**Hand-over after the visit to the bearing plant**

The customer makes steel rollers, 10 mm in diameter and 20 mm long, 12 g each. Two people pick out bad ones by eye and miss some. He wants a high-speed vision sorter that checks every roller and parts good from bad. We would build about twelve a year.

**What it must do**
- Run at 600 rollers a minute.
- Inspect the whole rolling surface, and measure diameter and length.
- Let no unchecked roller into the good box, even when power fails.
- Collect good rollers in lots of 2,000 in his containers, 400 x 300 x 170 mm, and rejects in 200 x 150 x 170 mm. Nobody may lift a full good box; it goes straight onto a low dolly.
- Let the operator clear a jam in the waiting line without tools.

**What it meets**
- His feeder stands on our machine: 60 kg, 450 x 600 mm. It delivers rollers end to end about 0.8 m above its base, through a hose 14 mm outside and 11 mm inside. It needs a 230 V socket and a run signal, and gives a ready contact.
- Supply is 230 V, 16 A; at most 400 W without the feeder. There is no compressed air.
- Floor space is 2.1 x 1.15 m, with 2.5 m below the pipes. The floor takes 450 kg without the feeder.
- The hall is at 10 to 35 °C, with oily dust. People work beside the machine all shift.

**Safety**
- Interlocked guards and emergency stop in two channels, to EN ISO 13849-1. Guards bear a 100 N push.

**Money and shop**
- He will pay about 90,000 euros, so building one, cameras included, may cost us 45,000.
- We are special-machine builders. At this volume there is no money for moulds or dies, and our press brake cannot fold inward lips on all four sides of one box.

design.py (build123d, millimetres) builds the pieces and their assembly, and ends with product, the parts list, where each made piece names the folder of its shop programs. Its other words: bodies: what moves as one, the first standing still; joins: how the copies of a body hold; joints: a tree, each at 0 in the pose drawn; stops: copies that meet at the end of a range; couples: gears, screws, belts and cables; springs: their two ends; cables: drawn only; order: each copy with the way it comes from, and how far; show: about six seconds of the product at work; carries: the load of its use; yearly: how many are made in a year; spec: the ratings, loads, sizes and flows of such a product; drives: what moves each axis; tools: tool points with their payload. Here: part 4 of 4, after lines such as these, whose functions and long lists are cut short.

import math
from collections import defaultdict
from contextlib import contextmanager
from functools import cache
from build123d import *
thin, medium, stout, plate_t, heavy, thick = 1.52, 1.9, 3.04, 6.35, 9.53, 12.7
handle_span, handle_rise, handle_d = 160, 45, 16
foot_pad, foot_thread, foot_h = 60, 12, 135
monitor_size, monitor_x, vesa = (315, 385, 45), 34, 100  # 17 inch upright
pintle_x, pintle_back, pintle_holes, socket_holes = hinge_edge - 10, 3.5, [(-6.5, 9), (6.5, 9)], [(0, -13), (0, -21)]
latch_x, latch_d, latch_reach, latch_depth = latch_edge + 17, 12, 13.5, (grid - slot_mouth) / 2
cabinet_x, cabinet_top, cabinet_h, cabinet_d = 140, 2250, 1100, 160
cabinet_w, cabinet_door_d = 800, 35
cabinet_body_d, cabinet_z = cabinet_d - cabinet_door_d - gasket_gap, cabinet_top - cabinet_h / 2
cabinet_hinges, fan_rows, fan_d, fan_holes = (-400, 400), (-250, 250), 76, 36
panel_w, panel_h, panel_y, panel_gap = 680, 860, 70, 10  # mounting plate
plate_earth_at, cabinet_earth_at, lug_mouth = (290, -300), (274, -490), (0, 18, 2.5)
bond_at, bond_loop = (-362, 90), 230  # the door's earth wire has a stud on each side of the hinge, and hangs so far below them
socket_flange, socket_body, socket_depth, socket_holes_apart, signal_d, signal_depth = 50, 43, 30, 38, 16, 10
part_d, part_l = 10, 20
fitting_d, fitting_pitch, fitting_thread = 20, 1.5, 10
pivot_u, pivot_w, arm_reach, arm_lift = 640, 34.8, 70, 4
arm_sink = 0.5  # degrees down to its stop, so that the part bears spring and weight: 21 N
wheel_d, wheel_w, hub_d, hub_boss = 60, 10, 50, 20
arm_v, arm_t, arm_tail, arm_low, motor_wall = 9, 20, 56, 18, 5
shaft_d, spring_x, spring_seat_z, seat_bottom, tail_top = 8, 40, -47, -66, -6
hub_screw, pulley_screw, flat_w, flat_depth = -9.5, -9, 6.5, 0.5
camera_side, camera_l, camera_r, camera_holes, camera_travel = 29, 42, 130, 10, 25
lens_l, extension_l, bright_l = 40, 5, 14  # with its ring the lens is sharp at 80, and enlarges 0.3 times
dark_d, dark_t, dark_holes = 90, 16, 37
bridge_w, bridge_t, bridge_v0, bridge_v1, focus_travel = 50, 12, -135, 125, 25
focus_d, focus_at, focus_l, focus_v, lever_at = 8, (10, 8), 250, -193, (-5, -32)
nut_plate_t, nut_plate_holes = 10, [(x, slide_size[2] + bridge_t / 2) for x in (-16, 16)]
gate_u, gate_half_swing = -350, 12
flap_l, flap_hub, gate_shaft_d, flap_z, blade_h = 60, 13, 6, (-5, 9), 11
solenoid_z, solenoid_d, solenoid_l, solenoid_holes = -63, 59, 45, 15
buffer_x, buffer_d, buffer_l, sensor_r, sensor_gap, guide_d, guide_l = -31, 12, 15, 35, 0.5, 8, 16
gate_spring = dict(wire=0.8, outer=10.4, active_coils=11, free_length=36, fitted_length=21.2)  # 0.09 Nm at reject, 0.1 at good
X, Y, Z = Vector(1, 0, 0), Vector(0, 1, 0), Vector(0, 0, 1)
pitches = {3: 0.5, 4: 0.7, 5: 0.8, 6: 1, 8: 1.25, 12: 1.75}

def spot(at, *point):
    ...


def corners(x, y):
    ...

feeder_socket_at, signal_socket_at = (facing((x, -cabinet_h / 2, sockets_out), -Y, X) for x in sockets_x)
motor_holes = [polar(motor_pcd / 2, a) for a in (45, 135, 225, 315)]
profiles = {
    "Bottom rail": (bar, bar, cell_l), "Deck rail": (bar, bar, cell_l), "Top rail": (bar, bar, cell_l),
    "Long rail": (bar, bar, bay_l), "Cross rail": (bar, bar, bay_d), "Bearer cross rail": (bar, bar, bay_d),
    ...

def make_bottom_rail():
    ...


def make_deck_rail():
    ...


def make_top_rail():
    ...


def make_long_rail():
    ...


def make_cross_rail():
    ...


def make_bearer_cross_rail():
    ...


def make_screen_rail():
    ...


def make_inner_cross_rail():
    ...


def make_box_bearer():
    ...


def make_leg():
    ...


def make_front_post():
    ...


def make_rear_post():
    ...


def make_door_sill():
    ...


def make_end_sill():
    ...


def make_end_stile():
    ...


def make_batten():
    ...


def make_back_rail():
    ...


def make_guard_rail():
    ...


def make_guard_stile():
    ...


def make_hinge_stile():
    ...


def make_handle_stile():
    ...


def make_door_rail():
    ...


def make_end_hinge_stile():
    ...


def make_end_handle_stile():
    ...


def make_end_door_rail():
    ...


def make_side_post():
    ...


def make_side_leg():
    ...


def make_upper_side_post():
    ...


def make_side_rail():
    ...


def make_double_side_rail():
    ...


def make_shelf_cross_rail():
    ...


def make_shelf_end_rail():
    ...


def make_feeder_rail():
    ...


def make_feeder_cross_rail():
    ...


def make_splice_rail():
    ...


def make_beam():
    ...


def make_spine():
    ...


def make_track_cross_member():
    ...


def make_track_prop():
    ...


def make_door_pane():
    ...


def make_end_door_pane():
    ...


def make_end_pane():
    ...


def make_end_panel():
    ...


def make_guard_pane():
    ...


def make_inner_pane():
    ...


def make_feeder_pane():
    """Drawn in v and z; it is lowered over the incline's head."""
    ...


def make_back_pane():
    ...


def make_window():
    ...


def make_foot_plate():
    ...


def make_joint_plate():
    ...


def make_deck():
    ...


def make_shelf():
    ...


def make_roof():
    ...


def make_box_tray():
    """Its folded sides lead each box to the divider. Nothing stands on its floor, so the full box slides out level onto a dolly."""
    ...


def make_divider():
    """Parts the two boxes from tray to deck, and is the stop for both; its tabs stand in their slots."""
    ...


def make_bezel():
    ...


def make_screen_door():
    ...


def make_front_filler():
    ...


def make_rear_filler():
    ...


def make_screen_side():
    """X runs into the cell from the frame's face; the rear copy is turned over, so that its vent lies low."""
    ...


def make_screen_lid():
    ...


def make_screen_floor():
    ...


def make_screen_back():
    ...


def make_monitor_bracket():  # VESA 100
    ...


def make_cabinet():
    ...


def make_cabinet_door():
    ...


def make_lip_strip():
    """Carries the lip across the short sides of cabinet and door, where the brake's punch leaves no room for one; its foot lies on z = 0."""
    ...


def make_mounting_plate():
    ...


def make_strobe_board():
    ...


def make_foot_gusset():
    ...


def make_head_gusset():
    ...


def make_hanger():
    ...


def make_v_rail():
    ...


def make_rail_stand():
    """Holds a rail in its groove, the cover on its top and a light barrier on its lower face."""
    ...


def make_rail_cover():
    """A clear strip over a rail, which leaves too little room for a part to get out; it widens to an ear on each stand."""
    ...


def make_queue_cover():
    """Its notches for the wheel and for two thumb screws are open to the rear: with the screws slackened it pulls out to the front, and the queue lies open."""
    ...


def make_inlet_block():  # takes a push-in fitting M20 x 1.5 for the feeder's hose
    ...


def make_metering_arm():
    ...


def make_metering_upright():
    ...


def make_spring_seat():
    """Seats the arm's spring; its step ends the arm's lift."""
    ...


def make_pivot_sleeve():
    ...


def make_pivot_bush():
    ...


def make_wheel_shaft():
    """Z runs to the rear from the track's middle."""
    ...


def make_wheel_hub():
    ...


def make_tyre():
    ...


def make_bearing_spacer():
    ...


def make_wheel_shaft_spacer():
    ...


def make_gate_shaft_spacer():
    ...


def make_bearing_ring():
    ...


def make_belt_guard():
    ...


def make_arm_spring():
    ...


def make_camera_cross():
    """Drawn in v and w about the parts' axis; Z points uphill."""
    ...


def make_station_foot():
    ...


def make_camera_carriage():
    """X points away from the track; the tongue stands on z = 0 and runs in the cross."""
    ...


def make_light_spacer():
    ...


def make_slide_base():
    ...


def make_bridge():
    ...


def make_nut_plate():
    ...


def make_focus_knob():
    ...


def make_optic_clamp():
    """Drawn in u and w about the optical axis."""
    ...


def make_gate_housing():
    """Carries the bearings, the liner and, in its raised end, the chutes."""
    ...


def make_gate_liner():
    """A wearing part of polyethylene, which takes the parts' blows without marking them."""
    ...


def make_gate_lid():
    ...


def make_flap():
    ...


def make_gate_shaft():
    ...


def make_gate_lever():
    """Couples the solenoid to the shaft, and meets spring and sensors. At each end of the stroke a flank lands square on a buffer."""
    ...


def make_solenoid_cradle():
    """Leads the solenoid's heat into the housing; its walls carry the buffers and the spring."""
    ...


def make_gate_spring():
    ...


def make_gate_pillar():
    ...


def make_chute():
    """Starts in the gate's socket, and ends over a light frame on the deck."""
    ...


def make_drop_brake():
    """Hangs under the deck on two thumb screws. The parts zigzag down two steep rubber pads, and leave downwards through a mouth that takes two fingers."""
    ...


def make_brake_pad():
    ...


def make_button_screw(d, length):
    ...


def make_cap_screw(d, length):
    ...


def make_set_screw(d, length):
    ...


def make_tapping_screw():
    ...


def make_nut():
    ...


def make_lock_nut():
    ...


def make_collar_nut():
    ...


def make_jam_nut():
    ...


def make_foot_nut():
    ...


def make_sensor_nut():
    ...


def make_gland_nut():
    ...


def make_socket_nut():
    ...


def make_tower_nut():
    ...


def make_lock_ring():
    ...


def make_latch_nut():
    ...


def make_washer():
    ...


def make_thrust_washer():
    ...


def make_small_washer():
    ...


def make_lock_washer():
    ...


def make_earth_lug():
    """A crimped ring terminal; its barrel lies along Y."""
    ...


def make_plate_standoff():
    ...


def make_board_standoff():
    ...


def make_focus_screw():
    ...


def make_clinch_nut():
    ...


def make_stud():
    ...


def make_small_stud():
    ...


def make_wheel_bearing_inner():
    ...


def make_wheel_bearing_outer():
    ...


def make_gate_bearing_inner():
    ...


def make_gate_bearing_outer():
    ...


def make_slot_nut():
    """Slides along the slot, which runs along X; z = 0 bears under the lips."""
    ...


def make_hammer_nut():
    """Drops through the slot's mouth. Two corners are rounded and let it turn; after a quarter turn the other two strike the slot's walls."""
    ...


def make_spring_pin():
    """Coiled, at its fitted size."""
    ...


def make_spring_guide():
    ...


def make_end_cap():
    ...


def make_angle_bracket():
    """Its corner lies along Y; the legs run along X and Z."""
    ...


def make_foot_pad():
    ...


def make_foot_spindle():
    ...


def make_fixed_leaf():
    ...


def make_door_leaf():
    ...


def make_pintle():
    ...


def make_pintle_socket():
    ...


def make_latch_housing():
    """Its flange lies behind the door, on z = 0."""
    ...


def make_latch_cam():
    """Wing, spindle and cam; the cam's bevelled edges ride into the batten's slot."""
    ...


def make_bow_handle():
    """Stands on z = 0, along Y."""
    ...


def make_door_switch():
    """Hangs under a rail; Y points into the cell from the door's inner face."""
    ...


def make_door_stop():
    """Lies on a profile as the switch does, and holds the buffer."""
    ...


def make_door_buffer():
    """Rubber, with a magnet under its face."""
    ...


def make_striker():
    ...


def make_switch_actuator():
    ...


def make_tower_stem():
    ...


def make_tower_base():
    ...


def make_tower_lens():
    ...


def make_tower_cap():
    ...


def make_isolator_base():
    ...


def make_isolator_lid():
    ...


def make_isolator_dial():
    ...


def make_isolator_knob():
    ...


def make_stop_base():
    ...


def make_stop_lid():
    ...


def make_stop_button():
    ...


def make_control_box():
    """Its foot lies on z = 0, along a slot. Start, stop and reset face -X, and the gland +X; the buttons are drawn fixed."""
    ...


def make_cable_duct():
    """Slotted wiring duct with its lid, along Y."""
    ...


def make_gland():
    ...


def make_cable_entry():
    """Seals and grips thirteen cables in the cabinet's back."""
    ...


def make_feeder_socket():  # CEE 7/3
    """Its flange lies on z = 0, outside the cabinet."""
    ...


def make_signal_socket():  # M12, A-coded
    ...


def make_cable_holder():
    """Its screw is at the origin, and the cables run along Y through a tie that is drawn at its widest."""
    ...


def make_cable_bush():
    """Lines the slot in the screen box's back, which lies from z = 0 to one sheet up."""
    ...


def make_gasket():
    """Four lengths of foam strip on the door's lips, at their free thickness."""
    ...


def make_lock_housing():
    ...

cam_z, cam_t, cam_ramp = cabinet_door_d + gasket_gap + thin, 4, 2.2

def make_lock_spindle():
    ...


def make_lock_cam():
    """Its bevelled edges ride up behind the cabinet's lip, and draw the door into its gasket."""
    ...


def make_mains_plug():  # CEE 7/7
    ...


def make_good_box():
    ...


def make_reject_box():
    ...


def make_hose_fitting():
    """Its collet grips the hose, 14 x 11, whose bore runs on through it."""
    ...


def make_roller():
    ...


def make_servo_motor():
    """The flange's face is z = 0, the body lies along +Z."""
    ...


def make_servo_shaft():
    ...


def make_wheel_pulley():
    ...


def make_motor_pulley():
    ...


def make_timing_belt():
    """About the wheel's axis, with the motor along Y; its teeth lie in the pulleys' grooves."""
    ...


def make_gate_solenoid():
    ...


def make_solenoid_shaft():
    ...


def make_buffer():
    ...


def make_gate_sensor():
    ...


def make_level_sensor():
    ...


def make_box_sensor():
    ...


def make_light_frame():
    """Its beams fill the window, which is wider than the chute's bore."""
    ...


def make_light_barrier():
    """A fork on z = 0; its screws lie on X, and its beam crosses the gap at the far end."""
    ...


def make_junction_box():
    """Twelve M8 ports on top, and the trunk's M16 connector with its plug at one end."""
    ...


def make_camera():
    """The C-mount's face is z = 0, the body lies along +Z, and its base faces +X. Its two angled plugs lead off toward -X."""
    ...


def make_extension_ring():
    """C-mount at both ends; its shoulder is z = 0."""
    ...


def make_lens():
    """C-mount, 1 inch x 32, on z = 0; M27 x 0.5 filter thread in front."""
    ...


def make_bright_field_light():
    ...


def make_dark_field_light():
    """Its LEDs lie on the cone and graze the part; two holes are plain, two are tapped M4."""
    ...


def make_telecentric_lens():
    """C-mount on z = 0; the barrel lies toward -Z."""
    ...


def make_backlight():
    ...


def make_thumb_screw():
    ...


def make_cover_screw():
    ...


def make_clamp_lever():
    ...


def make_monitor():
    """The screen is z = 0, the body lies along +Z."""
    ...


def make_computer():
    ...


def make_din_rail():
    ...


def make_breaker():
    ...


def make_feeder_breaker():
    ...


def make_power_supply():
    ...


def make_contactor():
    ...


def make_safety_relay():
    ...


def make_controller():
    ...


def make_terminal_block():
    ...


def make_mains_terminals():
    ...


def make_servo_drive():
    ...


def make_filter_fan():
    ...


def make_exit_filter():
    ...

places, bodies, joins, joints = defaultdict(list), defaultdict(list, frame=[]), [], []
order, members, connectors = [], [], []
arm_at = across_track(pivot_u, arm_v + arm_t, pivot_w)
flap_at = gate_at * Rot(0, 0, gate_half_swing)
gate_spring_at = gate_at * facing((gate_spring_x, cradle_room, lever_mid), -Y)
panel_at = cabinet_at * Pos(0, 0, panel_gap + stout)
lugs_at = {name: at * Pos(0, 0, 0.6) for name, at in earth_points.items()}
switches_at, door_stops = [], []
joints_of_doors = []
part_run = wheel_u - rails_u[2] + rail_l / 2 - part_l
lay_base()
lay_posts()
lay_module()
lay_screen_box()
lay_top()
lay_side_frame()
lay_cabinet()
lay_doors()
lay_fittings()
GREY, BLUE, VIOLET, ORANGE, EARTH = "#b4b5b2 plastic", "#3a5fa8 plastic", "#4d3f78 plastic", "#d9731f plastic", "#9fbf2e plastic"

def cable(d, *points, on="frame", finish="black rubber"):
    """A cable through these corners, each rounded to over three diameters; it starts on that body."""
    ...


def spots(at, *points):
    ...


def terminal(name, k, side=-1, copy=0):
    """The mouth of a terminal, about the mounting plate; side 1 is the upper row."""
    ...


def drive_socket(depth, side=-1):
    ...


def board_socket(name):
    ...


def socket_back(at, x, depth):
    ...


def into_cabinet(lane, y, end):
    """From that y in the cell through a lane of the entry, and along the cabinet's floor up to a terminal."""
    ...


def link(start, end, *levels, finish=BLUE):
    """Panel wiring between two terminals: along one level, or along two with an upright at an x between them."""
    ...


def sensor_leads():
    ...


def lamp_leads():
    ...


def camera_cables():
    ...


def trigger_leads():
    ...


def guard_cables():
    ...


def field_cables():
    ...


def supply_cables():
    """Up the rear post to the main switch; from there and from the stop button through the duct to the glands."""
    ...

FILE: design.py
def panel_wiring():
    mains = "black rubber"
    fan = (30 - cabinet_w / 2, fan_rows[0] + fan_d / 2 - 1.5, cabinet_body_d / 2 - panel_gap - stout)
    return [
        link(terminal("Mains terminals", 0, 1), terminal("Breaker", 0, 1), 410, finish=mains),
        link(terminal("Breaker", 0), terminal("Power supply", 2), 235, finish=mains),
        link(terminal("Breaker", 1), terminal("Contactor", 3), 215, finish=mains),
        link(terminal("Contactor", 3, 1), terminal("Contactor", 3, 1, 1), 400, finish=mains),
        link(terminal("Contactor", 3, -1, 1), drive_socket(95, 1), 170, -265, -100, finish=mains),
        link(terminal("Power supply", 0), terminal("Terminal block", 5, 1), 165),
        link(terminal("Terminal block", 0, 1), terminal("Controller", 11, 1), 120),
        link(terminal("Terminal block", 2, 1), terminal("Safety relay", 3), 145),
        link(terminal("Safety relay", 3, 1), terminal("Contactor", 0, 1, 1), 415),
        link(terminal("Safety relay", 2, 1), terminal("Contactor", 0, 1), 430),
        link(terminal("Terminal block", 2), board_socket("supply"), -90),
        link(board_socket("supply"), terminal("Contactor", 1), -145, 55, 260),
        link(terminal("Contactor", 1, 1), terminal("Contactor", 1, 1, 1), 385),
        link(terminal("Contactor", 1, -1, 1), board_socket("supply"), 240, 35, -130),
        link(terminal("Safety relay", 4), terminal("Contactor", 4, -1, 1), 250),
        link(terminal("Contactor", 4, 1, 1), terminal("Contactor", 4, 1), 445),
        link(terminal("Contactor", 4), terminal("Safety relay", 5), 225),
        link(terminal("Safety relay", 1), drive_socket(70, 1), 200, -250, -90, finish=GREY),
        link(terminal("Safety relay", 2), terminal("Controller", 2, 1), 130, finish=GREY),
        link(terminal("Controller", 10), board_socket("inputs"), -110, finish=GREY),
        link(terminal("Controller", 3), drive_socket(45, 1), -70, finish=GREY),
        cable(3.5, *spots(panel_at, terminal("Terminal block", 0), (terminal("Terminal block", 0)[0], -45, 22), (-300, -45, 22), (-330, fan[1], fan[2]), fan)),
    ]


def feeder_wiring():
    """Switched mains and the run signal, over the other wiring and down to the sockets."""
    runs = [link(terminal("Contactor", 2, -1, 1), terminal("Feeder breaker", 1, 1), 272, -75, 460, finish="black rubber")]
    for start, end, depth, finish in ((terminal("Feeder breaker", 0), socket_back(feeder_socket_at, 0, socket_depth), 100, "black rubber"),
                                      (terminal("Controller", 7), socket_back(signal_socket_at, 0, signal_depth), 70, GREY)):
        turns = [(start[0], start[1] - 30, start[2]), (end[0], start[1] - 70, depth), (end[0], end[1] + 70, depth), (end[0], end[1] + 25, end[2])]
        runs.append(cable(5, *spots(panel_at, start, *turns, end), finish=finish))
    return runs


def earth_wires():
    lug = {name: spots(at, lug_mouth, Vector(lug_mouth) + Y * 40) for name, at in lugs_at.items()}
    runs = []
    for name, k, y in (("plate", 5, -200), ("cabinet", 3, -380)):
        start = terminal("Mains terminals", k)
        runs.append(cable(4, *spots(panel_at, start, (start[0], y, start[2])), *lug[name][::-1], finish=EARTH))
    start, end = terminal("Mains terminals", 4), socket_back(feeder_socket_at, 12, socket_depth)
    low = end[1] + 25
    return runs + [
        cable(4, *spots(panel_at, start, (start[0], 260, start[2]), (start[0], 220, 100), (start[0], low, 100), (end[0] + 70, low, 100), (end[0], low, end[2]), end), finish=EARTH),
        cable(4, lug["door"][0], lug["door"][0] - Z * bond_loop, lug["bond"][0] - Z * bond_loop, lug["bond"][0], on="cabinet door", finish=EARTH),
        cable(4, lug["frame"][0], *into_cabinet(12, lug["frame"][0].Y, terminal("Mains terminals", 2)), finish=EARTH),
        cable(4, *lug["cell post"], *lug["side post"][::-1], finish=EARTH),
    ]


# Supply rails
#   230 V, 16 A: mains plug, main switch, mains terminals, breaker; on to the 24 V supply, and through two poles of each contactor to the
#     servo drive (1 A, 3 A peak) and, through a breaker of its own, to the feeder's socket (6 A at most).
#   24 V, 10 A: power supply, fused terminal block; on to computer and monitor (4 A), controller with sensors and tower (1 A), safety relay with
#     contactor coils (0.5 A), fan (0.1 A) and strobe board (1 A). The solenoid's 24 V passes the third pole of each contactor.
#   Earth: the mains cable's third core, to the earth ways of the mains terminals; from there to the studs of mounting plate and cabinet, to the
#     feeder's socket and to the frame; on to the side frame, and from a second stud of the cabinet to its door, in a loop of 600 that has
#     slack with the door wide open. Power supply, servo drive and motor take theirs through their own cables.
# Drivers and inputs
#   Servo motor and encoder: servo drive, one cable each.
#   Gate solenoid (0.85 A, rated to stay on): a MOSFET on the strobe board, through the upper junction box and its trunk.
#   Lamps: flashes of 5 to 20 us at eight times their steady current, from the board's storage capacitor, through the same box. Upper rings, lower
#     rings, dark field and backlight have a driver and a MOSFET each; the upper and lower cameras take turns, so that none looks into a lit ring.
#   Light barriers, light frames, gate, level and box sensors: twelve controller inputs, through the lower junction box and its trunk of 14 cores.
#     The controller times each part at the barrier ahead of a station, and fires camera and flash from one timer. It stops wheel and feeder when a
#     box is not home, or holds 2000 parts, or its level sensor finds it filled to 50 under its rim, and if the flap is not at its end when a part nears it.
#   Feeder: its own controller plugs into the socket, so main switch, stop button and doors cut it with the servo. The M12 socket gives it a run
#     output of the controller, which is on only while the wheel turns, and takes its ready contact to the last input.
#   Cameras: PoE ports of the computer, one cable each; their trigger inputs: timed controller outputs, through the third junction box and its trunk.
#   Touch screen: the computer. Start and stop buttons: controller inputs. Reset button: the safety relay. All three in the control box's cable.
#   Stop button and door switches: both channels of the safety relay, which drops the contactors and the drive's safe torque off, and tells the
#     controller. It closes again only on reset, and only if the mirror contacts of both contactors are shut; the wheel then waits for start.
#   Signal tower: an output of the controller. Fan: the terminal block.
cables = supply_cables() + panel_wiring() + feeder_wiring() + earth_wires() + guard_cables() + field_cables() + camera_cables() + trigger_leads() + sensor_leads() + lamp_leads()


def copies(piece, shape):
    return [at * shape for at in places[piece]]


if __name__ == "__main__":
    assembly = Compound(children=[
        *copies("Bottom rail", make_bottom_rail()),  # Bottom rail
        *copies("Cross rail", make_cross_rail()),  # Cross rail
        *copies("Leg", make_leg()),  # Leg
        *copies("Long rail", make_long_rail()),  # Long rail
        *copies("Inner cross rail", make_inner_cross_rail()),  # Inner cross rail
        *copies("Bearer cross rail", make_bearer_cross_rail()),  # Bearer cross rail
        *copies("Box bearer", make_box_bearer()),  # Box bearer
        *copies("Hammer nut", make_hammer_nut()),  # Hammer nut
        *copies("Box tray", make_box_tray()),  # Box tray
        *copies("End panel", make_end_panel()),  # End panel
        *copies("Deck rail", make_deck_rail()),  # Deck rail
        *copies("Slot nut", make_slot_nut()),  # Slot nut
        *copies("Foot plate", make_foot_plate()),  # Foot plate
        *copies("Foot pad", make_foot_pad()),  # Foot pad
        *copies("Foot spindle", make_foot_spindle()),  # Foot spindle
        *copies("Foot nut", make_foot_nut()),  # Foot nut
        *copies("End cap", make_end_cap()),  # End cap
        *copies("Deck", make_deck()),  # Deck
        *copies("Divider", make_divider()),  # Divider
        *copies("Drop brake", make_drop_brake()),  # Drop brake
        *copies("Brake pad", make_brake_pad()),  # Brake pad
        *copies("Light frame", make_light_frame()),  # Light frame
        *copies("Box sensor", make_box_sensor()),  # Box sensor
        *copies("Level sensor", make_level_sensor()),  # Level sensor
        *copies("Light barrier", make_light_barrier()),  # Light barrier
        *copies("Front post", make_front_post()),  # Front post
        *copies("Rear post", make_rear_post()),  # Rear post
        *copies("Joint plate", make_joint_plate()),  # Joint plate
        *copies("Door sill", make_door_sill()),  # Door sill
        *copies("End pane", make_end_pane()),  # End pane
        *copies("End sill", make_end_sill()),  # End sill
        *copies("End stile", make_end_stile()),  # End stile
        *copies("Inner pane", make_inner_pane()),  # Inner pane
        *copies("Feeder pane", make_feeder_pane()),  # Feeder pane
        *copies("Guard rail", make_guard_rail()),  # Guard rail
        *copies("Guard pane", make_guard_pane()),  # Guard pane
        *copies("Guard stile", make_guard_stile()),  # Guard stile
        *copies("Back rail", make_back_rail()),  # Back rail
        *copies("Back pane", make_back_pane()),  # Back pane
        *copies("Spine", make_spine()),  # Spine
        *copies("Track cross member", make_track_cross_member()),  # Track cross member
        *copies("Track prop", make_track_prop()),  # Track prop
        *copies("Washer", make_washer()),  # Washer
        *copies("Foot gusset", make_foot_gusset()),  # Foot gusset
        *copies("Head gusset", make_head_gusset()),  # Head gusset
        *copies("Hanger", make_hanger()),  # Hanger
        *copies("Beam", make_beam()),  # Beam
        *copies("Slide base", make_slide_base()),  # Slide base
        *copies("Bridge", make_bridge()),  # Bridge
        *copies("Optic clamp", make_optic_clamp()),  # Optic clamp
        *copies("Backlight", make_backlight()),  # Backlight
        *copies("Telecentric lens", make_telecentric_lens()),  # Telecentric lens
        *copies("Camera", make_camera()),  # Camera
        *copies("Nut plate", make_nut_plate()),  # Nut plate
        *copies("Focus screw", make_focus_screw()),  # Focus screw
        *copies("Jam nut", make_jam_nut()),  # Jam nut
        *copies("Focus knob", make_focus_knob()),  # Focus knob
        *copies("Collar nut", make_collar_nut()),  # Collar nut
        *copies("Thrust washer", make_thrust_washer()),  # Thrust washer
        *copies("Clamp lever", make_clamp_lever()),  # Clamp lever
        *copies("Camera cross", make_camera_cross()),  # Camera cross
        *copies("Station foot", make_station_foot()),  # Station foot
        *copies("Dark field light", make_dark_field_light()),  # Dark field light
        *copies("Light spacer", make_light_spacer()),  # Light spacer
        *copies("Camera carriage", make_camera_carriage()),  # Camera carriage
        *copies("Lens", make_lens()),  # Lens
        *copies("Extension ring", make_extension_ring()),  # Extension ring
        *copies("Bright field light", make_bright_field_light()),  # Bright field light
        *copies("Thumb screw", make_thumb_screw()),  # Thumb screw
        *copies("V rail", make_v_rail()),  # V rail
        *copies("Rail stand", make_rail_stand()),  # Rail stand
        *copies("Rail cover", make_rail_cover()),  # Rail cover
        *copies("Queue cover", make_queue_cover()),  # Queue cover
        *copies("Cover screw", make_cover_screw()),  # Cover screw
        *copies("Inlet block", make_inlet_block()),  # Inlet block
        *copies("Hose fitting", make_hose_fitting()),  # Hose fitting
        *copies("Metering upright", make_metering_upright()),  # Metering upright
        *copies("Spring seat", make_spring_seat()),  # Spring seat
        *copies("Arm spring", make_arm_spring()),  # Arm spring
        *copies("Metering arm", make_metering_arm()),  # Metering arm
        *copies("Pivot bush", make_pivot_bush()),  # Pivot bush
        *copies("Wheel bearing outer", make_wheel_bearing_outer()),  # Wheel bearing outer
        *copies("Wheel bearing inner", make_wheel_bearing_inner()),  # Wheel bearing inner
        *copies("Bearing spacer", make_bearing_spacer()),  # Bearing spacer
        *copies("Wheel shaft spacer", make_wheel_shaft_spacer()),  # Wheel shaft spacer
        *copies("Bearing ring", make_bearing_ring()),  # Bearing ring
        *copies("Wheel shaft", make_wheel_shaft()),  # Wheel shaft
        *copies("Wheel hub", make_wheel_hub()),  # Wheel hub
        *copies("Tyre", make_tyre()),  # Tyre
        *copies("Wheel pulley", make_wheel_pulley()),  # Wheel pulley
        *copies("Servo motor", make_servo_motor()),  # Servo motor
        *copies("Servo shaft", make_servo_shaft()),  # Servo shaft
        *copies("Motor pulley", make_motor_pulley()),  # Motor pulley
        *copies("Timing belt", make_timing_belt()),  # Timing belt
        *copies("Belt guard", make_belt_guard()),  # Belt guard
        *copies("Pivot sleeve", make_pivot_sleeve()),  # Pivot sleeve
        *copies("Small washer", make_small_washer()),  # Small washer
        *copies("Nut", make_nut()),  # Nut
        *copies("Gate pillar", make_gate_pillar()),  # Gate pillar
        *copies("Gate housing", make_gate_housing()),  # Gate housing
        *copies("Gate liner", make_gate_liner()),  # Gate liner
        *copies("Spring pin", make_spring_pin()),  # Spring pin
        *copies("Spring guide", make_spring_guide()),  # Spring guide
        *copies("Gate bearing outer", make_gate_bearing_outer()),  # Gate bearing outer
        *copies("Gate bearing inner", make_gate_bearing_inner()),  # Gate bearing inner
        *copies("Gate shaft spacer", make_gate_shaft_spacer()),  # Gate shaft spacer
        *copies("Gate shaft", make_gate_shaft()),  # Gate shaft
        *copies("Flap", make_flap()),  # Flap
        *copies("Gate lever", make_gate_lever()),  # Gate lever
        *copies("Solenoid cradle", make_solenoid_cradle()),  # Solenoid cradle
        *copies("Gate solenoid", make_gate_solenoid()),  # Gate solenoid
        *copies("Solenoid shaft", make_solenoid_shaft()),  # Solenoid shaft
        *copies("Buffer", make_buffer()),  # Buffer
        *copies("Lock nut", make_lock_nut()),  # Lock nut
        *copies("Gate sensor", make_gate_sensor()),  # Gate sensor
        *copies("Sensor nut", make_sensor_nut()),  # Sensor nut
        *copies("Gate spring", make_gate_spring()),  # Gate spring
        *copies("Chute", make_chute()),  # Chute
        *copies("Gate lid", make_gate_lid()),  # Gate lid
        *copies("Junction box", make_junction_box()),  # Junction box
        *copies("Cable holder", make_cable_holder()),  # Cable holder
        *copies("Screen rail", make_screen_rail()),  # Screen rail
        *copies("Batten", make_batten()),  # Batten
        *copies("Screen side", make_screen_side()),  # Screen side
        *copies("Monitor bracket", make_monitor_bracket()),  # Monitor bracket
        *copies("Monitor", make_monitor()),  # Monitor
        *copies("Tapping screw", make_tapping_screw()),  # Tapping screw
        *copies("Screen floor", make_screen_floor()),  # Screen floor
        *copies("Small stud", make_small_stud()),  # Small stud
        *copies("Computer", make_computer()),  # Computer
        *copies("Screen lid", make_screen_lid()),  # Screen lid
        *copies("Screen back", make_screen_back()),  # Screen back
        *copies("Cable bush", make_cable_bush()),  # Cable bush
        *copies("Bezel", make_bezel()),  # Bezel
        *copies("Screen door", make_screen_door()),  # Screen door
        *copies("Pintle", make_pintle()),  # Pintle
        *copies("Pintle socket", make_pintle_socket()),  # Pintle socket
        *copies("Latch housing", make_latch_housing()),  # Latch housing
        *copies("Latch cam", make_latch_cam()),  # Latch cam
        *copies("Latch nut", make_latch_nut()),  # Latch nut
        *copies("Control box", make_control_box()),  # Control box
        *copies("Window", make_window()),  # Window
        *copies("Front filler", make_front_filler()),  # Front filler
        *copies("Rear filler", make_rear_filler()),  # Rear filler
        *copies("Top rail", make_top_rail()),  # Top rail
        *copies("Roof", make_roof()),  # Roof
        *copies("Tower stem", make_tower_stem()),  # Tower stem
        *copies("Tower base", make_tower_base()),  # Tower base
        *copies("Tower lens", make_tower_lens()),  # Tower lens
        *copies("Tower cap", make_tower_cap()),  # Tower cap
        *copies("Tower nut", make_tower_nut()),  # Tower nut
        *copies("Shelf end rail", make_shelf_end_rail()),  # Shelf end rail
        *copies("Double side rail", make_double_side_rail()),  # Double side rail
        *copies("Upper side post", make_upper_side_post()),  # Upper side post
        *copies("Side leg", make_side_leg()),  # Side leg
        *copies("Angle bracket", make_angle_bracket()),  # Angle bracket
        *copies("Feeder rail", make_feeder_rail()),  # Feeder rail
        *copies("Feeder cross rail", make_feeder_cross_rail()),  # Feeder cross rail
        *copies("Splice rail", make_splice_rail()),  # Splice rail
        *copies("Side rail", make_side_rail()),  # Side rail
        *copies("Side post", make_side_post()),  # Side post
        *copies("Shelf cross rail", make_shelf_cross_rail()),  # Shelf cross rail
        *copies("Shelf", make_shelf()),  # Shelf
        *copies("Cabinet", make_cabinet()),  # Cabinet
        *copies("Lip strip", make_lip_strip()),  # Lip strip
        *copies("Clinch nut", make_clinch_nut()),  # Clinch nut
        *copies("Plate standoff", make_plate_standoff()),  # Plate standoff
        *copies("Stud", make_stud()),  # Stud
        *copies("Lock washer", make_lock_washer()),  # Lock washer
        *copies("Earth lug", make_earth_lug()),  # Earth lug
        *copies("Cable entry", make_cable_entry()),  # Cable entry
        *copies("Gland", make_gland()),  # Gland
        *copies("Gland nut", make_gland_nut()),  # Gland nut
        *copies("Feeder socket", make_feeder_socket()),  # Feeder socket
        *copies("Signal socket", make_signal_socket()),  # Signal socket
        *copies("Socket nut", make_socket_nut()),  # Socket nut
        *copies("Filter fan", make_filter_fan()),  # Filter fan
        *copies("Exit filter", make_exit_filter()),  # Exit filter
        *copies("Mounting plate", make_mounting_plate()),  # Mounting plate
        *copies("Board standoff", make_board_standoff()),  # Board standoff
        *copies("Strobe board", make_strobe_board()),  # Strobe board
        *copies("Din rail", make_din_rail()),  # Din rail
        *copies("Safety relay", make_safety_relay()),  # Safety relay
        *copies("Contactor", make_contactor()),  # Contactor
        *copies("Power supply", make_power_supply()),  # Power supply
        *copies("Breaker", make_breaker()),  # Breaker
        *copies("Feeder breaker", make_feeder_breaker()),  # Feeder breaker
        *copies("Mains terminals", make_mains_terminals()),  # Mains terminals
        *copies("Controller", make_controller()),  # Controller
        *copies("Terminal block", make_terminal_block()),  # Terminal block
        *copies("Servo drive", make_servo_drive()),  # Servo drive
        *copies("Cabinet door", make_cabinet_door()),  # Cabinet door
        *copies("Gasket", make_gasket()),  # Gasket
        *copies("Lock housing", make_lock_housing()),  # Lock housing
        *copies("Lock spindle", make_lock_spindle()),  # Lock spindle
        *copies("Lock ring", make_lock_ring()),  # Lock ring
        *copies("Lock cam", make_lock_cam()),  # Lock cam
        *copies("Fixed leaf", make_fixed_leaf()),  # Fixed leaf
        *copies("Door leaf", make_door_leaf()),  # Door leaf
        *copies("Door switch", make_door_switch()),  # Door switch
        *copies("Door stop", make_door_stop()),  # Door stop
        *copies("Door buffer", make_door_buffer()),  # Door buffer
        *copies("Striker", make_striker()),  # Striker
        *copies("Hinge stile", make_hinge_stile()),  # Hinge stile
        *copies("Handle stile", make_handle_stile()),  # Handle stile
        *copies("Door rail", make_door_rail()),  # Door rail
        *copies("Door pane", make_door_pane()),  # Door pane
        *copies("Bow handle", make_bow_handle()),  # Bow handle
        *copies("Switch actuator", make_switch_actuator()),  # Switch actuator
        *copies("End hinge stile", make_end_hinge_stile()),  # End hinge stile
        *copies("End handle stile", make_end_handle_stile()),  # End handle stile
        *copies("End door rail", make_end_door_rail()),  # End door rail
        *copies("End door pane", make_end_door_pane()),  # End door pane
        *copies("Cable duct", make_cable_duct()),  # Cable duct
        *copies("Isolator base", make_isolator_base()),  # Isolator base
        *copies("Isolator lid", make_isolator_lid()),  # Isolator lid
        *copies("Isolator dial", make_isolator_dial()),  # Isolator dial
        *copies("Isolator knob", make_isolator_knob()),  # Isolator knob
        *copies("Stop base", make_stop_base()),  # Stop base
        *copies("Stop lid", make_stop_lid()),  # Stop lid
        *copies("Stop button", make_stop_button()),  # Stop button
        *copies("Good box", make_good_box()),  # Good box
        *copies("Reject box", make_reject_box()),  # Reject box
        *copies("Mains plug", make_mains_plug()),  # Mains plug
        *copies("Roller", make_roller()),  # Roller
        *copies("Button screw M3x8", make_button_screw(3, 8)),  # Button screw M3x8
        *copies("Button screw M4x10", make_button_screw(4, 10)),  # Button screw M4x10
        *copies("Button screw M4x12", make_button_screw(4, 12)),  # Button screw M4x12
        *copies("Button screw M4x30", make_button_screw(4, 30)),  # Button screw M4x30
        *copies("Button screw M4x8", make_button_screw(4, 8)),  # Button screw M4x8
        *copies("Button screw M5x10", make_button_screw(5, 10)),  # Button screw M5x10
        *copies("Button screw M5x12", make_button_screw(5, 12)),  # Button screw M5x12
        *copies("Button screw M5x35", make_button_screw(5, 35)),  # Button screw M5x35
        *copies("Button screw M5x8", make_button_screw(5, 8)),  # Button screw M5x8
        *copies("Button screw M6x10", make_button_screw(6, 10)),  # Button screw M6x10
        *copies("Button screw M6x12", make_button_screw(6, 12)),  # Button screw M6x12
        *copies("Button screw M6x14", make_button_screw(6, 14)),  # Button screw M6x14
        *copies("Button screw M6x20", make_button_screw(6, 20)),  # Button screw M6x20
        *copies("Button screw M6x25", make_button_screw(6, 25)),  # Button screw M6x25
        *copies("Cap screw M3x12", make_cap_screw(3, 12)),  # Cap screw M3x12
        *copies("Cap screw M4x16", make_cap_screw(4, 16)),  # Cap screw M4x16
        *copies("Cap screw M4x20", make_cap_screw(4, 20)),  # Cap screw M4x20
        *copies("Cap screw M4x40", make_cap_screw(4, 40)),  # Cap screw M4x40
        *copies("Cap screw M4x70", make_cap_screw(4, 70)),  # Cap screw M4x70
        *copies("Cap screw M5x20", make_cap_screw(5, 20)),  # Cap screw M5x20
        *copies("Cap screw M5x25", make_cap_screw(5, 25)),  # Cap screw M5x25
        *copies("Cap screw M5x40", make_cap_screw(5, 40)),  # Cap screw M5x40
        *copies("Cap screw M5x60", make_cap_screw(5, 60)),  # Cap screw M5x60
        *copies("Cap screw M5x70", make_cap_screw(5, 70)),  # Cap screw M5x70
        *copies("Cap screw M6x20", make_cap_screw(6, 20)),  # Cap screw M6x20
        *copies("Cap screw M6x35", make_cap_screw(6, 35)),  # Cap screw M6x35
        *copies("Cap screw M6x40", make_cap_screw(6, 40)),  # Cap screw M6x40
        *copies("Cap screw M6x70", make_cap_screw(6, 70)),  # Cap screw M6x70
        *copies("Set screw M3x4", make_set_screw(3, 4)),  # Set screw M3x4
        *copies("Set screw M4x6", make_set_screw(4, 6)),  # Set screw M4x6
    ])


def made(material, finish, *names, **more):
    return {name: {"folder": name.lower().replace(" ", "_"), "material": material, "finish": finish, **more} for name in names}


def bought(what, finish, grams, *threads, **more):
    return {"bought": what, "finish": finish, "grams": grams, **({"threads": list(threads)} if threads else {}), **more}


def thread(d, start, end, pitch=None, male=False):
    return {"male": male, "d": d, "pitch": pitch or pitches[d], "from": start, "to": end}


def threads(d, centres, z0, z1):
    return [thread(d, (x, y, z0), (x, y, z1)) for x, y in centres]


def pintle_threads(holes):
    return [thread(3, (-pintle_back, y, z), (pintle_back, y, z)) for y, z in holes]


# Set screws, and the screws of the metering arm and of the gate's drive, go in with thread locker
standards = {"Button": "ISO7380", "Cap": "ISO4762", "Set": "ISO4026"}
black, grey, tinted = "#1b1b1d paint", "#dcd6d0 paint", "#5e4a33 clear"
pieces = {
    **made("aluminium 6063-T6", "aluminium", *profiles),
    **made("PC", tinted, "Door pane", "End door pane", "End pane", "Guard pane", "Back pane", "Feeder pane", "Window"),
    **made("PC", "clear", "Inner pane", "Gate lid", "Rail cover", "Queue cover"),
    **made("phenolic laminate", "#98795a plastic", "End panel"),
    **made("mild steel S235", black, "Foot plate", "Joint plate"),
    **made("aluminium 5052-H32", "#4a3f3d paint", "Deck"),
    **made("mild steel S235", "#4a3f3d paint", "Shelf"),
    **made("galvanised steel DX51D", "zinc steel", "Mounting plate"),
    **made("aluminium 5052-H32", "aluminium", "Roof", "Front filler", "Rear filler", "Foot gusset", "Head gusset", "Hanger", "Metering upright", "Divider"),
    **made("aluminium 5052-H32", "#c4c0b8 paint", "Bezel", "Screen door"),
    **made("steel DC01", grey, "Screen side", "Screen lid", "Screen floor", "Screen back", "Monitor bracket", "Cabinet", "Cabinet door", "Lip strip"),
    **made("steel C45", "steel", "V rail"),
    **made("wear steel 450 HB", "steel", "Flap"),
    **made("HDPE", "#e9e9e4 plastic", "Gate liner"),
    **made("rubber NBR", "black rubber", "Brake pad"),
    **made("aluminium 6061-T6", "aluminium", "Rail stand", "Inlet block", "Metering arm", "Spring seat", "Wheel hub", "Bearing spacer", "Light spacer",
           "Wheel shaft spacer", "Gate shaft spacer", "Gate housing", "Gate pillar", "Gate lever", "Solenoid cradle", "Focus knob"),
    **made("aluminium 6061-T6", "black anodised aluminium", "Camera cross", "Station foot", "Camera carriage", "Slide base", "Bridge", "Optic clamp"),
    **made("brass C360", "brass", "Nut plate", threads=threads(focus_d, [focus_at], 0, nut_plate_t)),
    **made("stainless steel 303", "stainless steel", "Pivot sleeve", "Wheel shaft", "Gate shaft"),
    **made("stainless steel 304", "stainless steel", "Bearing ring", "Chute", "Box tray"),
    **made("spring steel", "steel", "Arm spring", "Gate spring"),
    **made("phosphor bronze", "bronze", "Pivot bush"),
    **made("TPU", "#c8642a plastic", "Tyre"),
    **made("PA12", "#2a2a2c plastic", "Belt guard", "Drop brake"),
    **made("FR4", "green", "Strobe board"),
    **{name: {"bought": f"{standards[name.split()[0]]} {name.split()[2]}", "finish": "zinc steel"} for name in places if name.split()[0] in standards},
    "Tapping screw": {"bought": "TAPPING 4.2x9.5"}, "Nut": {"bought": "ISO4032 M5"}, "Lock nut": {"bought": "ISO10511 M4"},
    "Washer": {"bought": "ISO7089 M6"}, "Small washer": {"bought": "ISO7089 M5"},
    "Focus screw": {"bought": f"ROD M8x{focus_l}"},  # grade 8.8
    "Collar nut": {"bought": "ISO7040 M8"}, "Jam nut": {"bought": "ISO4035 M8"}, "Thrust washer": {"bought": "ISO7089 M8"},
    "Stud": {"bought": "STUD M5x10"}, "Small stud": {"bought": "STUD M4x10"}, "Clinch nut": {"bought": "CLINCH M5"},
    "Foot nut": {"bought": "ISO4032 M12"}, "Plate standoff": {"bought": "STANDOFF M6x10", "finish": grey}, "Board standoff": {"bought": "STANDOFF M3x10"},
    "Wheel bearing inner": {"bought": "BEARING 698"}, "Wheel bearing outer": {"bought": "BEARING 698"},
    "Gate bearing inner": {"bought": "BEARING 626"}, "Gate bearing outer": {"bought": "BEARING 626"},
    "Spring guide": {"bought": f"ISO2338 {guide_d}x{guide_l}"},
    "Spring pin": bought("coiled spring pin ISO 8750, 2.5 x 12", "steel", 0.3, material="spring steel"),
    "Slot nut": bought("slot nut M6 for 6 mm slots", "zinc steel", 6, *threads(6, [(0, 0)], 0, -5.3), material="steel"),
    "Hammer nut": bought("hammer nut M5 for 6 mm slots with a 16 mm chamber", "zinc steel", 1.7, *threads(5, [(0, 0)], 0, -3.4), material="steel"),
    "End cap": bought("profile end cap 60 x 60", "black plastic", 11, material="PA6-GF30"),
    "Angle bracket": bought("profile angle bracket 28 x 28", black, 22, material="aluminium A380"),
    "Foot pad": bought("levelling foot M12, pad 60", "black plastic", 35, material="PA6-GF30"),
    "Foot spindle": bought("levelling foot M12, pad 60", "zinc steel", 115, thread(12, (0, 0, 45), (0, 0, foot_h), male=True), material="steel"),
    "Fixed leaf": bought("profile hinge 48 x 56", "black plastic", 30, material="zinc"),
    "Door leaf": bought("profile hinge 48 x 56", "black plastic", 25, material="zinc"),
    "Pintle": bought("concealed pivot hinge, M3", "stainless steel", 13, *pintle_threads(pintle_holes), material="steel"),
    "Pintle socket": bought("concealed pivot hinge, M3", "stainless steel", 21, *pintle_threads(socket_holes), material="steel"),
    "Latch housing": bought("miniature quarter-turn latch with detent", "stainless steel", 12, thread(latch_d, (0, 0, 0), (0, 0, 6.5), 1, True), material="steel"),
    "Latch cam": bought("miniature quarter-turn latch with detent", "stainless steel", 13, material="steel"),
    "Latch nut": bought("lock nut M12 x 1", "stainless steel", 1, thread(latch_d, (0, 0, 0), (0, 0, 2.5), 1), material="steel"),
    "Bow handle": bought("bow handle 160, M5", "#dcdcdc paint", 100, *threads(5, [(0, -handle_span / 2), (0, handle_span / 2)], 0, 7), material="aluminium"),
    "Door switch": bought("coded non-contact safety switch 24 V, two channels, sure to close at 8 mm", "#b3261e plastic", 60),
    "Switch actuator": bought("coded actuator for safety switch", "#b3261e plastic", 15),
    "Door stop": bought("door stop for profiles, with rubber buffer 160 N/mm and magnet catch 15 N", "black plastic", 30, material="PA6-GF30"),
    "Door buffer": bought("door stop for profiles, with rubber buffer 160 N/mm and magnet catch 15 N", "black rubber", 8, material="rubber"),
    "Striker": bought("striker plate for magnet catch, 70 x 22", "zinc steel", 35, material="steel"),
    "Tower stem": bought("signal tower, red LED, 24 V 2 W", "black plastic", 50, thread(18, (0, 0, 0), (0, 0, -10), 1, True)),
    "Tower base": bought("signal tower, red LED, 24 V 2 W", "black plastic", 90),
    "Tower lens": bought("signal tower, red LED, 24 V 2 W", "#ff3b30 plastic", 60),
    "Tower cap": bought("signal tower, red LED, 24 V 2 W", "#3a1512 plastic", 10),
    "Tower nut": bought("lock nut M18 x 1", "black plastic", 2, thread(18, (0, 0, 0), (0, 0, 5), 1)),
    "Isolator base": bought("enclosed main switch 230 V 20 A", "#2b2b2d plastic", 250),
    "Isolator lid": bought("enclosed main switch 230 V 20 A", "#d9d6d0 plastic", 90),
    "Isolator dial": bought("enclosed main switch 230 V 20 A", "#e8c81e plastic", 15),
    "Isolator knob": bought("enclosed main switch 230 V 20 A", "#b5121b plastic", 20),
    "Stop base": bought("emergency stop box, two break contacts 24 V", "#c9c7c2 plastic", 90),
    "Stop lid": bought("emergency stop box, two break contacts 24 V", "#d9d6d0 plastic", 35),
    "Stop button": bought("emergency stop box, two break contacts 24 V", "#e0362c plastic", 25),
    "Control box": bought("control box with start, stop and lit reset button, 24 V", "#c9c7c2 plastic", 160),
    "Cable duct": bought("slotted wiring duct 25 x 25 with lid", "#8d8f8c plastic", 95, material="PVC"),
    "Cable entry": bought("cable entry plate with thirteen grommets, strain relief for 4 to 6 mm", "black plastic", 45, material="PA6"),
    "Gasket": bought("self-adhesive soft polyurethane foam strip 8 x 5", "black rubber", 15, material="foam"),
    "Cable holder": bought("cable tie block for slotted profiles, with its tie", "black plastic", 3, material="PA6"),
    "Cable bush": bought("snap-in cable bush 220 x 30", "black rubber", 12, material="rubber EPDM"),
    "Earth lug": bought("earth ring lug M5, 2.5 mm2", "zinc steel", 2, material="copper"),
    "Lock washer": bought("serrated lock washer M5", "zinc steel", 0.3, material="steel"),
    "Sensor nut": bought("sensor nut M5 x 0.5", "stainless steel", 0.4, thread(5, (0, 0, 0), (0, 0, 2.5), 0.5), material="steel"),
    "Gland": bought("cable gland M20 x 1.5", "#dededa plastic", 10, thread(20, (0, 0, 0), (0, 0, -8), 1.5, True)),
    "Gland nut": bought("gland nut M20 x 1.5", "#dededa plastic", 2, thread(20, (0, 0, 0), (0, 0, 5), 1.5)),
    "Lock housing": bought("quarter-turn cabinet lock with detent", "black plastic", 45, thread(22, (0, 0, 0), (0, 0, cabinet_door_d), 1.5, True)),
    "Lock spindle": bought("quarter-turn cabinet lock with detent", "zinc steel", 40, thread(5, (0, 0, cam_z + cam_t), (0, 0, cam_z + cam_t - 12))),
    "Lock cam": bought("cam 45 mm with lead-in, for quarter-turn locks", "zinc steel", 20, material="steel"),
    "Mains plug": bought("mains plug 230 V 16 A, earthed", "black plastic", 50),
    "Lock ring": bought("lock nut M22 x 1.5", "zinc steel", 8, thread(22, (0, 0, 0), (0, 0, 4), 1.5)),
    "Good box": bought("Euro container 400 x 300 x 170", "#55585c plastic", 900, material="PP"),
    "Reject box": bought("Euro container 200 x 150 x 170", "#a3241c plastic", 330, material="PP"),
    "Hose fitting": bought("push-in fitting M20 x 1.5 for hose 14 x 11", "stainless steel", 45, thread(fitting_d, (0, 0, 0), (0, 0, -fitting_thread), fitting_pitch, True), material="steel"),
    "Roller": bought("steel roller 10 x 20, the part being sorted", "steel", 12, material="steel", prop=True),
    "Servo motor": bought("servo motor 230 V 100 W 0.32 Nm, flange 40, with encoder", black, 510, *threads(4, motor_holes, 0, 9)),
    "Servo shaft": bought("servo motor 230 V 100 W 0.32 Nm, flange 40, with encoder", "steel", 18),
    "Wheel pulley": bought("timing pulley HTD 3M, 40 teeth, bore 8", "aluminium", 38, thread(3, (8, 0, pulley_screw), (4, 0, pulley_screw)), material="aluminium"),
    "Motor pulley": bought("timing pulley HTD 3M, 20 teeth, bore 8", "aluminium", 10, thread(3, (8, 0, pulley_screw), (4, 0, pulley_screw)), material="aluminium"),
    "Timing belt": bought("timing belt HTD 252-3M-9", "black rubber", 6, material="rubber"),
    "Gate solenoid": bought("rotary solenoid 24 V 20 W at 100 % duty, 0.2 Nm, 35 degrees", "zinc steel", 700, *threads(4, [(0, -solenoid_holes), (0, solenoid_holes)], 0, -8)),
    "Solenoid shaft": bought("rotary solenoid 24 V 20 W at 100 % duty, 0.2 Nm, 35 degrees", "steel", 9),
    "Buffer": bought("damping buffer 12 x 15 of low-rebound butyl rubber, resilience under 15 %, with stud M4 x 10", "black rubber", 3,
                     thread(4, (0, 0, 0), (0, 0, -10), male=True), material="rubber"),
    "Gate sensor": bought("inductive sensor M5 x 0.5, 24 V, 1 mm on all metals", "stainless steel", 5, thread(5, (0, 0, 0), (0, 0, -24), 0.5, True)),
    "Level sensor": bought("ultrasonic level sensor M18 x 1, 24 V", "stainless steel", 40, thread(18, (0, 0, 0), (0, 0, -20), 1, True)),

    "Box sensor": bought("optical sensor with background suppression M18 x 1, 24 V", "stainless steel", 40, thread(18, (0, 0, 0), (0, 0, -20), 1, True)),
    "Light frame": bought("frame light barrier, window 25 x 25, 24 V", black, 50),
    "Light barrier": bought("fork light barrier 30 mm, 24 V", black, 45),
    "Junction box": bought("junction box, 12 x M8 and a trunk connector M16 of 14 poles, 24 V", "#d8b21c plastic", 160),
    "Camera": bought("GigE camera 5 MP, global shutter, C-mount, PoE 3 W, opto trigger input", "#27384f paint", 105, thread(25.4, (0, 0, 0), (0, 0, 5), 0.794),
                     *[thread(3, (camera_side / 2, y, camera_l / 2), (camera_side / 2 - 5, y, camera_l / 2)) for y in (-camera_holes, camera_holes)]),
    "Extension ring": bought("C-mount extension ring 5 mm", black, 4, thread(25.4, (0, 0, 0), (0, 0, 4), 0.794, True), thread(25.4, (0, 0, -extension_l), (0, 0, -0.5), 0.794)),
    "Lens": bought("C-mount lens 25 mm", black, 60, thread(25.4, (0, 0, 0), (0, 0, 4), 0.794, True), thread(27, (0, 0, -lens_l), (0, 0, 4 - lens_l), 0.5)),
    "Bright field light": bought("LED strobe ring light 50 mm, 3 W steady, pulses of 24 V 2 A", "aluminium", 40, thread(27, (0, 0, 0), (0, 0, 3), 0.5, True)),
    "Dark field light": bought("low-angle LED strobe ring light 90 mm, 6 W steady, pulses of 24 V 4 A", "aluminium", 130, *threads(4, [(0, -dark_holes), (0, dark_holes)], dark_t, dark_t - 10)),
    "Telecentric lens": bought("telecentric lens 0.35 x, C-mount", black, 300, thread(25.4, (0, 0, 0), (0, 0, 4), 0.794, True)),
    "Backlight": bought("collimated green LED strobe backlight, 2.5 W steady, pulses of 24 V 1.6 A", black, 250),
    "Thumb screw": bought("knurled thumb screw with collar M5 x 10", "stainless steel", 20, thread(5, (0, 0, 0), (0, 0, -10), male=True), material="steel"),
    "Cover screw": bought("knurled thumb screw DIN 464, M4 x 12", "stainless steel", 8, thread(4, (0, 0, 0), (0, 0, -12), male=True), material="steel"),
    "Clamp lever": bought("adjustable clamp lever M6 x 30", "#d9661f paint", 35, thread(6, (0, 0, 0), (0, 0, -30), male=True), material="steel"),
    "Monitor": bought("17 inch touch screen monitor, 24 V 25 W, VESA 100", "#18181a plastic", 3800, *threads(4, corners(vesa / 2, vesa / 2), monitor_size[2], monitor_size[2] - 10)),
    "Computer": bought("fanless vision computer, 24 V 70 W, five PoE ports", "#303236 paint", 3600),
    "Din rail": bought("mounting rail 35 x 7.5, 600 long", "zinc steel", 210, material="steel"),
    "Breaker": bought("circuit breaker 230 V 16 A, two poles, with rail clip", "#e4e4e0 plastic", 230),
    "Feeder breaker": bought("circuit breaker 230 V 6 A, two poles, with rail clip", "#e4e4e0 plastic", 230),
    "Feeder socket": bought("panel socket CEE 7/3, 230 V 16 A, earthed", "#3a5fa8 plastic", 45, material="PA6"),
    "Signal socket": bought("panel socket M12, five poles, 24 V, with thread M16 x 1.5", "nickel", 18, thread(signal_d, (0, 0, 0), (0, 0, -signal_depth), 1.5, True)),
    "Socket nut": bought("lock nut M16 x 1.5", "nickel", 3, thread(signal_d, (0, 0, 0), (0, 0, 3), 1.5), material="brass"),
    "Power supply": bought("power supply 230 V to 24 V 10 A, with rail clip", "aluminium", 900),
    "Contactor": bought("contactor 9 A, three poles and a mirror contact, coil 24 V, with rail clip", "#6f7377 plastic", 300),
    "Safety relay": bought("safety relay 24 V, two channels, monitored reset and feedback loop, with rail clip", "#e8c81e plastic", 300),
    "Controller": bought("real-time controller 24 V, 16 inputs, 16 outputs timed to 1 us, with rail clip", "#d6d6d2 plastic", 600),
    "Terminal block": bought("terminal block, 10 ways, with fuses of 2 to 6 A in the 24 V feeds, with rail clip", "#9a9c9e plastic", 150),
    "Mains terminals": bought("terminal block 230 V 20 A: live, neutral and four bridged earth ways, with rail clip", "#9fbf2e plastic", 90),
    "Servo drive": bought("servo drive 230 V 100 W with safe torque off", "#303236 plastic", 800),
    "Filter fan": bought("filter fan 24 V 2 W", "#d2cec8 plastic", 220, *threads(4, [(-fan_holes, -fan_holes), (fan_holes, fan_holes)], 0, 10)),
    "Exit filter": bought("exit filter 96 x 96", "#d2cec8 plastic", 70, *threads(4, [(-fan_holes, -fan_holes), (fan_holes, fan_holes)], 0, 10)),
}


def sorting(count, good):
    turn = part_l * 360 / (math.pi * wheel_d)
    return [{"move": {"metering wheel": (count + share) * turn, "part": part_run * share ** 2, "gate": 2 * gate_half_swing * (good and share > 0.5)},
             "seconds": 0.35, "steady": True} for share in (0.25, 0.5, 0.75, 1)]


def setting_up(share):
    return {"focus screw": share * 360 * 4, **{f"camera {k}": share * 15 for k in (1, 2, 3, 4)}}


show = [
    {"move": {"latch": 90}, "seconds": 0.2},
    {"move": {"left door": 100, "right door": 100, "end door": 80, "screen door": 80}, "seconds": 0.8},
    {"move": setting_up(1), "seconds": 0.6},
    {"move": setting_up(0), "seconds": 0.5},
    {"move": {door: 0 for door in joints_of_doors + ["screen door"]}, "seconds": 0.8},
    {"move": {"latch": 0}, "seconds": 0.2},
    {"light": True, "seconds": 0.3},
    *sorting(0, good=True),
    {"move": {"part": 0}, "seconds": 0.1},
    *sorting(1, good=False),
]

product = {
    "name": "Diagonal high-speed vision parts sorter",
    "yearly": 12,
    "pieces": pieces,
    "bodies": bodies,
    "joins": joins,
    "joints": joints,
    "stops": [
        *door_stops,
        {"joint": "gate", "at": 0, "between": ["Gate lever-1", "Buffer-1"]},
        {"joint": "gate", "at": 2 * gate_half_swing, "between": ["Gate lever-1", "Buffer-2"]},
        {"joint": "metering arm", "at": -arm_sink, "between": ["Metering arm-1", "Small washer-1"]},
        {"joint": "metering arm", "at": arm_lift, "between": ["Metering arm-1", "Spring seat-1"]},
        *[{"joint": "focus", "at": s * focus_travel, "between": ["Bridge-1", "Clamp lever-1"]} for s in (-1, 1)],
        *[{"joint": f"camera {k}", "at": s * camera_travel, "between": [f"Camera carriage-{k}", "Camera cross-1"]} for k in (1, 2, 3, 4) for s in (-1, 1)],
    ],
    "couples": [
        {"follows": "servo rotor", "drive": "metering wheel", "between": ["Motor pulley-1", "Wheel pulley-1"], "belt": "Timing belt-1"},
        {"follows": "focus", "drive": "focus screw", "ratio": -pitches[focus_d] / 360, "between": ["Nut plate-1", "Focus screw-1"]},
    ],
    "springs": [
        {"copy": "Arm spring-1", "from": ["frame", spot(arm_at, spring_x, spring_seat_z - 1, arm_t / 2)], "to": ["arm", spot(arm_at, spring_x, -arm_low, arm_t / 2)]},
        {"copy": "Gate spring-1", "from": ["frame", gate_spring_at.position], "to": ["flap", spot(gate_spring_at, 0, 0, gate_spring["fitted_length"])]},
    ],
    "drives": [
        {"joint": "metering wheel", "by": ["Servo motor-1", "Servo shaft-1"], "rated": 0.6, "peak": 1.8, "speed": 1800},
        {"joint": "gate", "by": ["Gate solenoid-1", "Solenoid shaft-1"], "rated": 0.2, "peak": 0.2, "speed": 1000},
    ],
    "tools": [{"on": "Flap-1", "at": spot(flap_at, flap_l / 2, 0, 0), "payload_kg": 0.012}],
    "cables": cables,
    "order": order,
    "show": show,
    "carries": [{"on": ["Shelf-1"], "newtons": 600}, {"on": ["Good box-1"], "newtons": 250}],  # a feeder; a full box
    "spec": {"size": [None, 1020, cabinet_top], "grams": 380000, "volts": 230, "watts": 400, "mates": [["Monitor bracket-1", "VESA 100"]],
             "loads": [{"joint": "metering wheel", "newton_metres": 0.6}]},
}
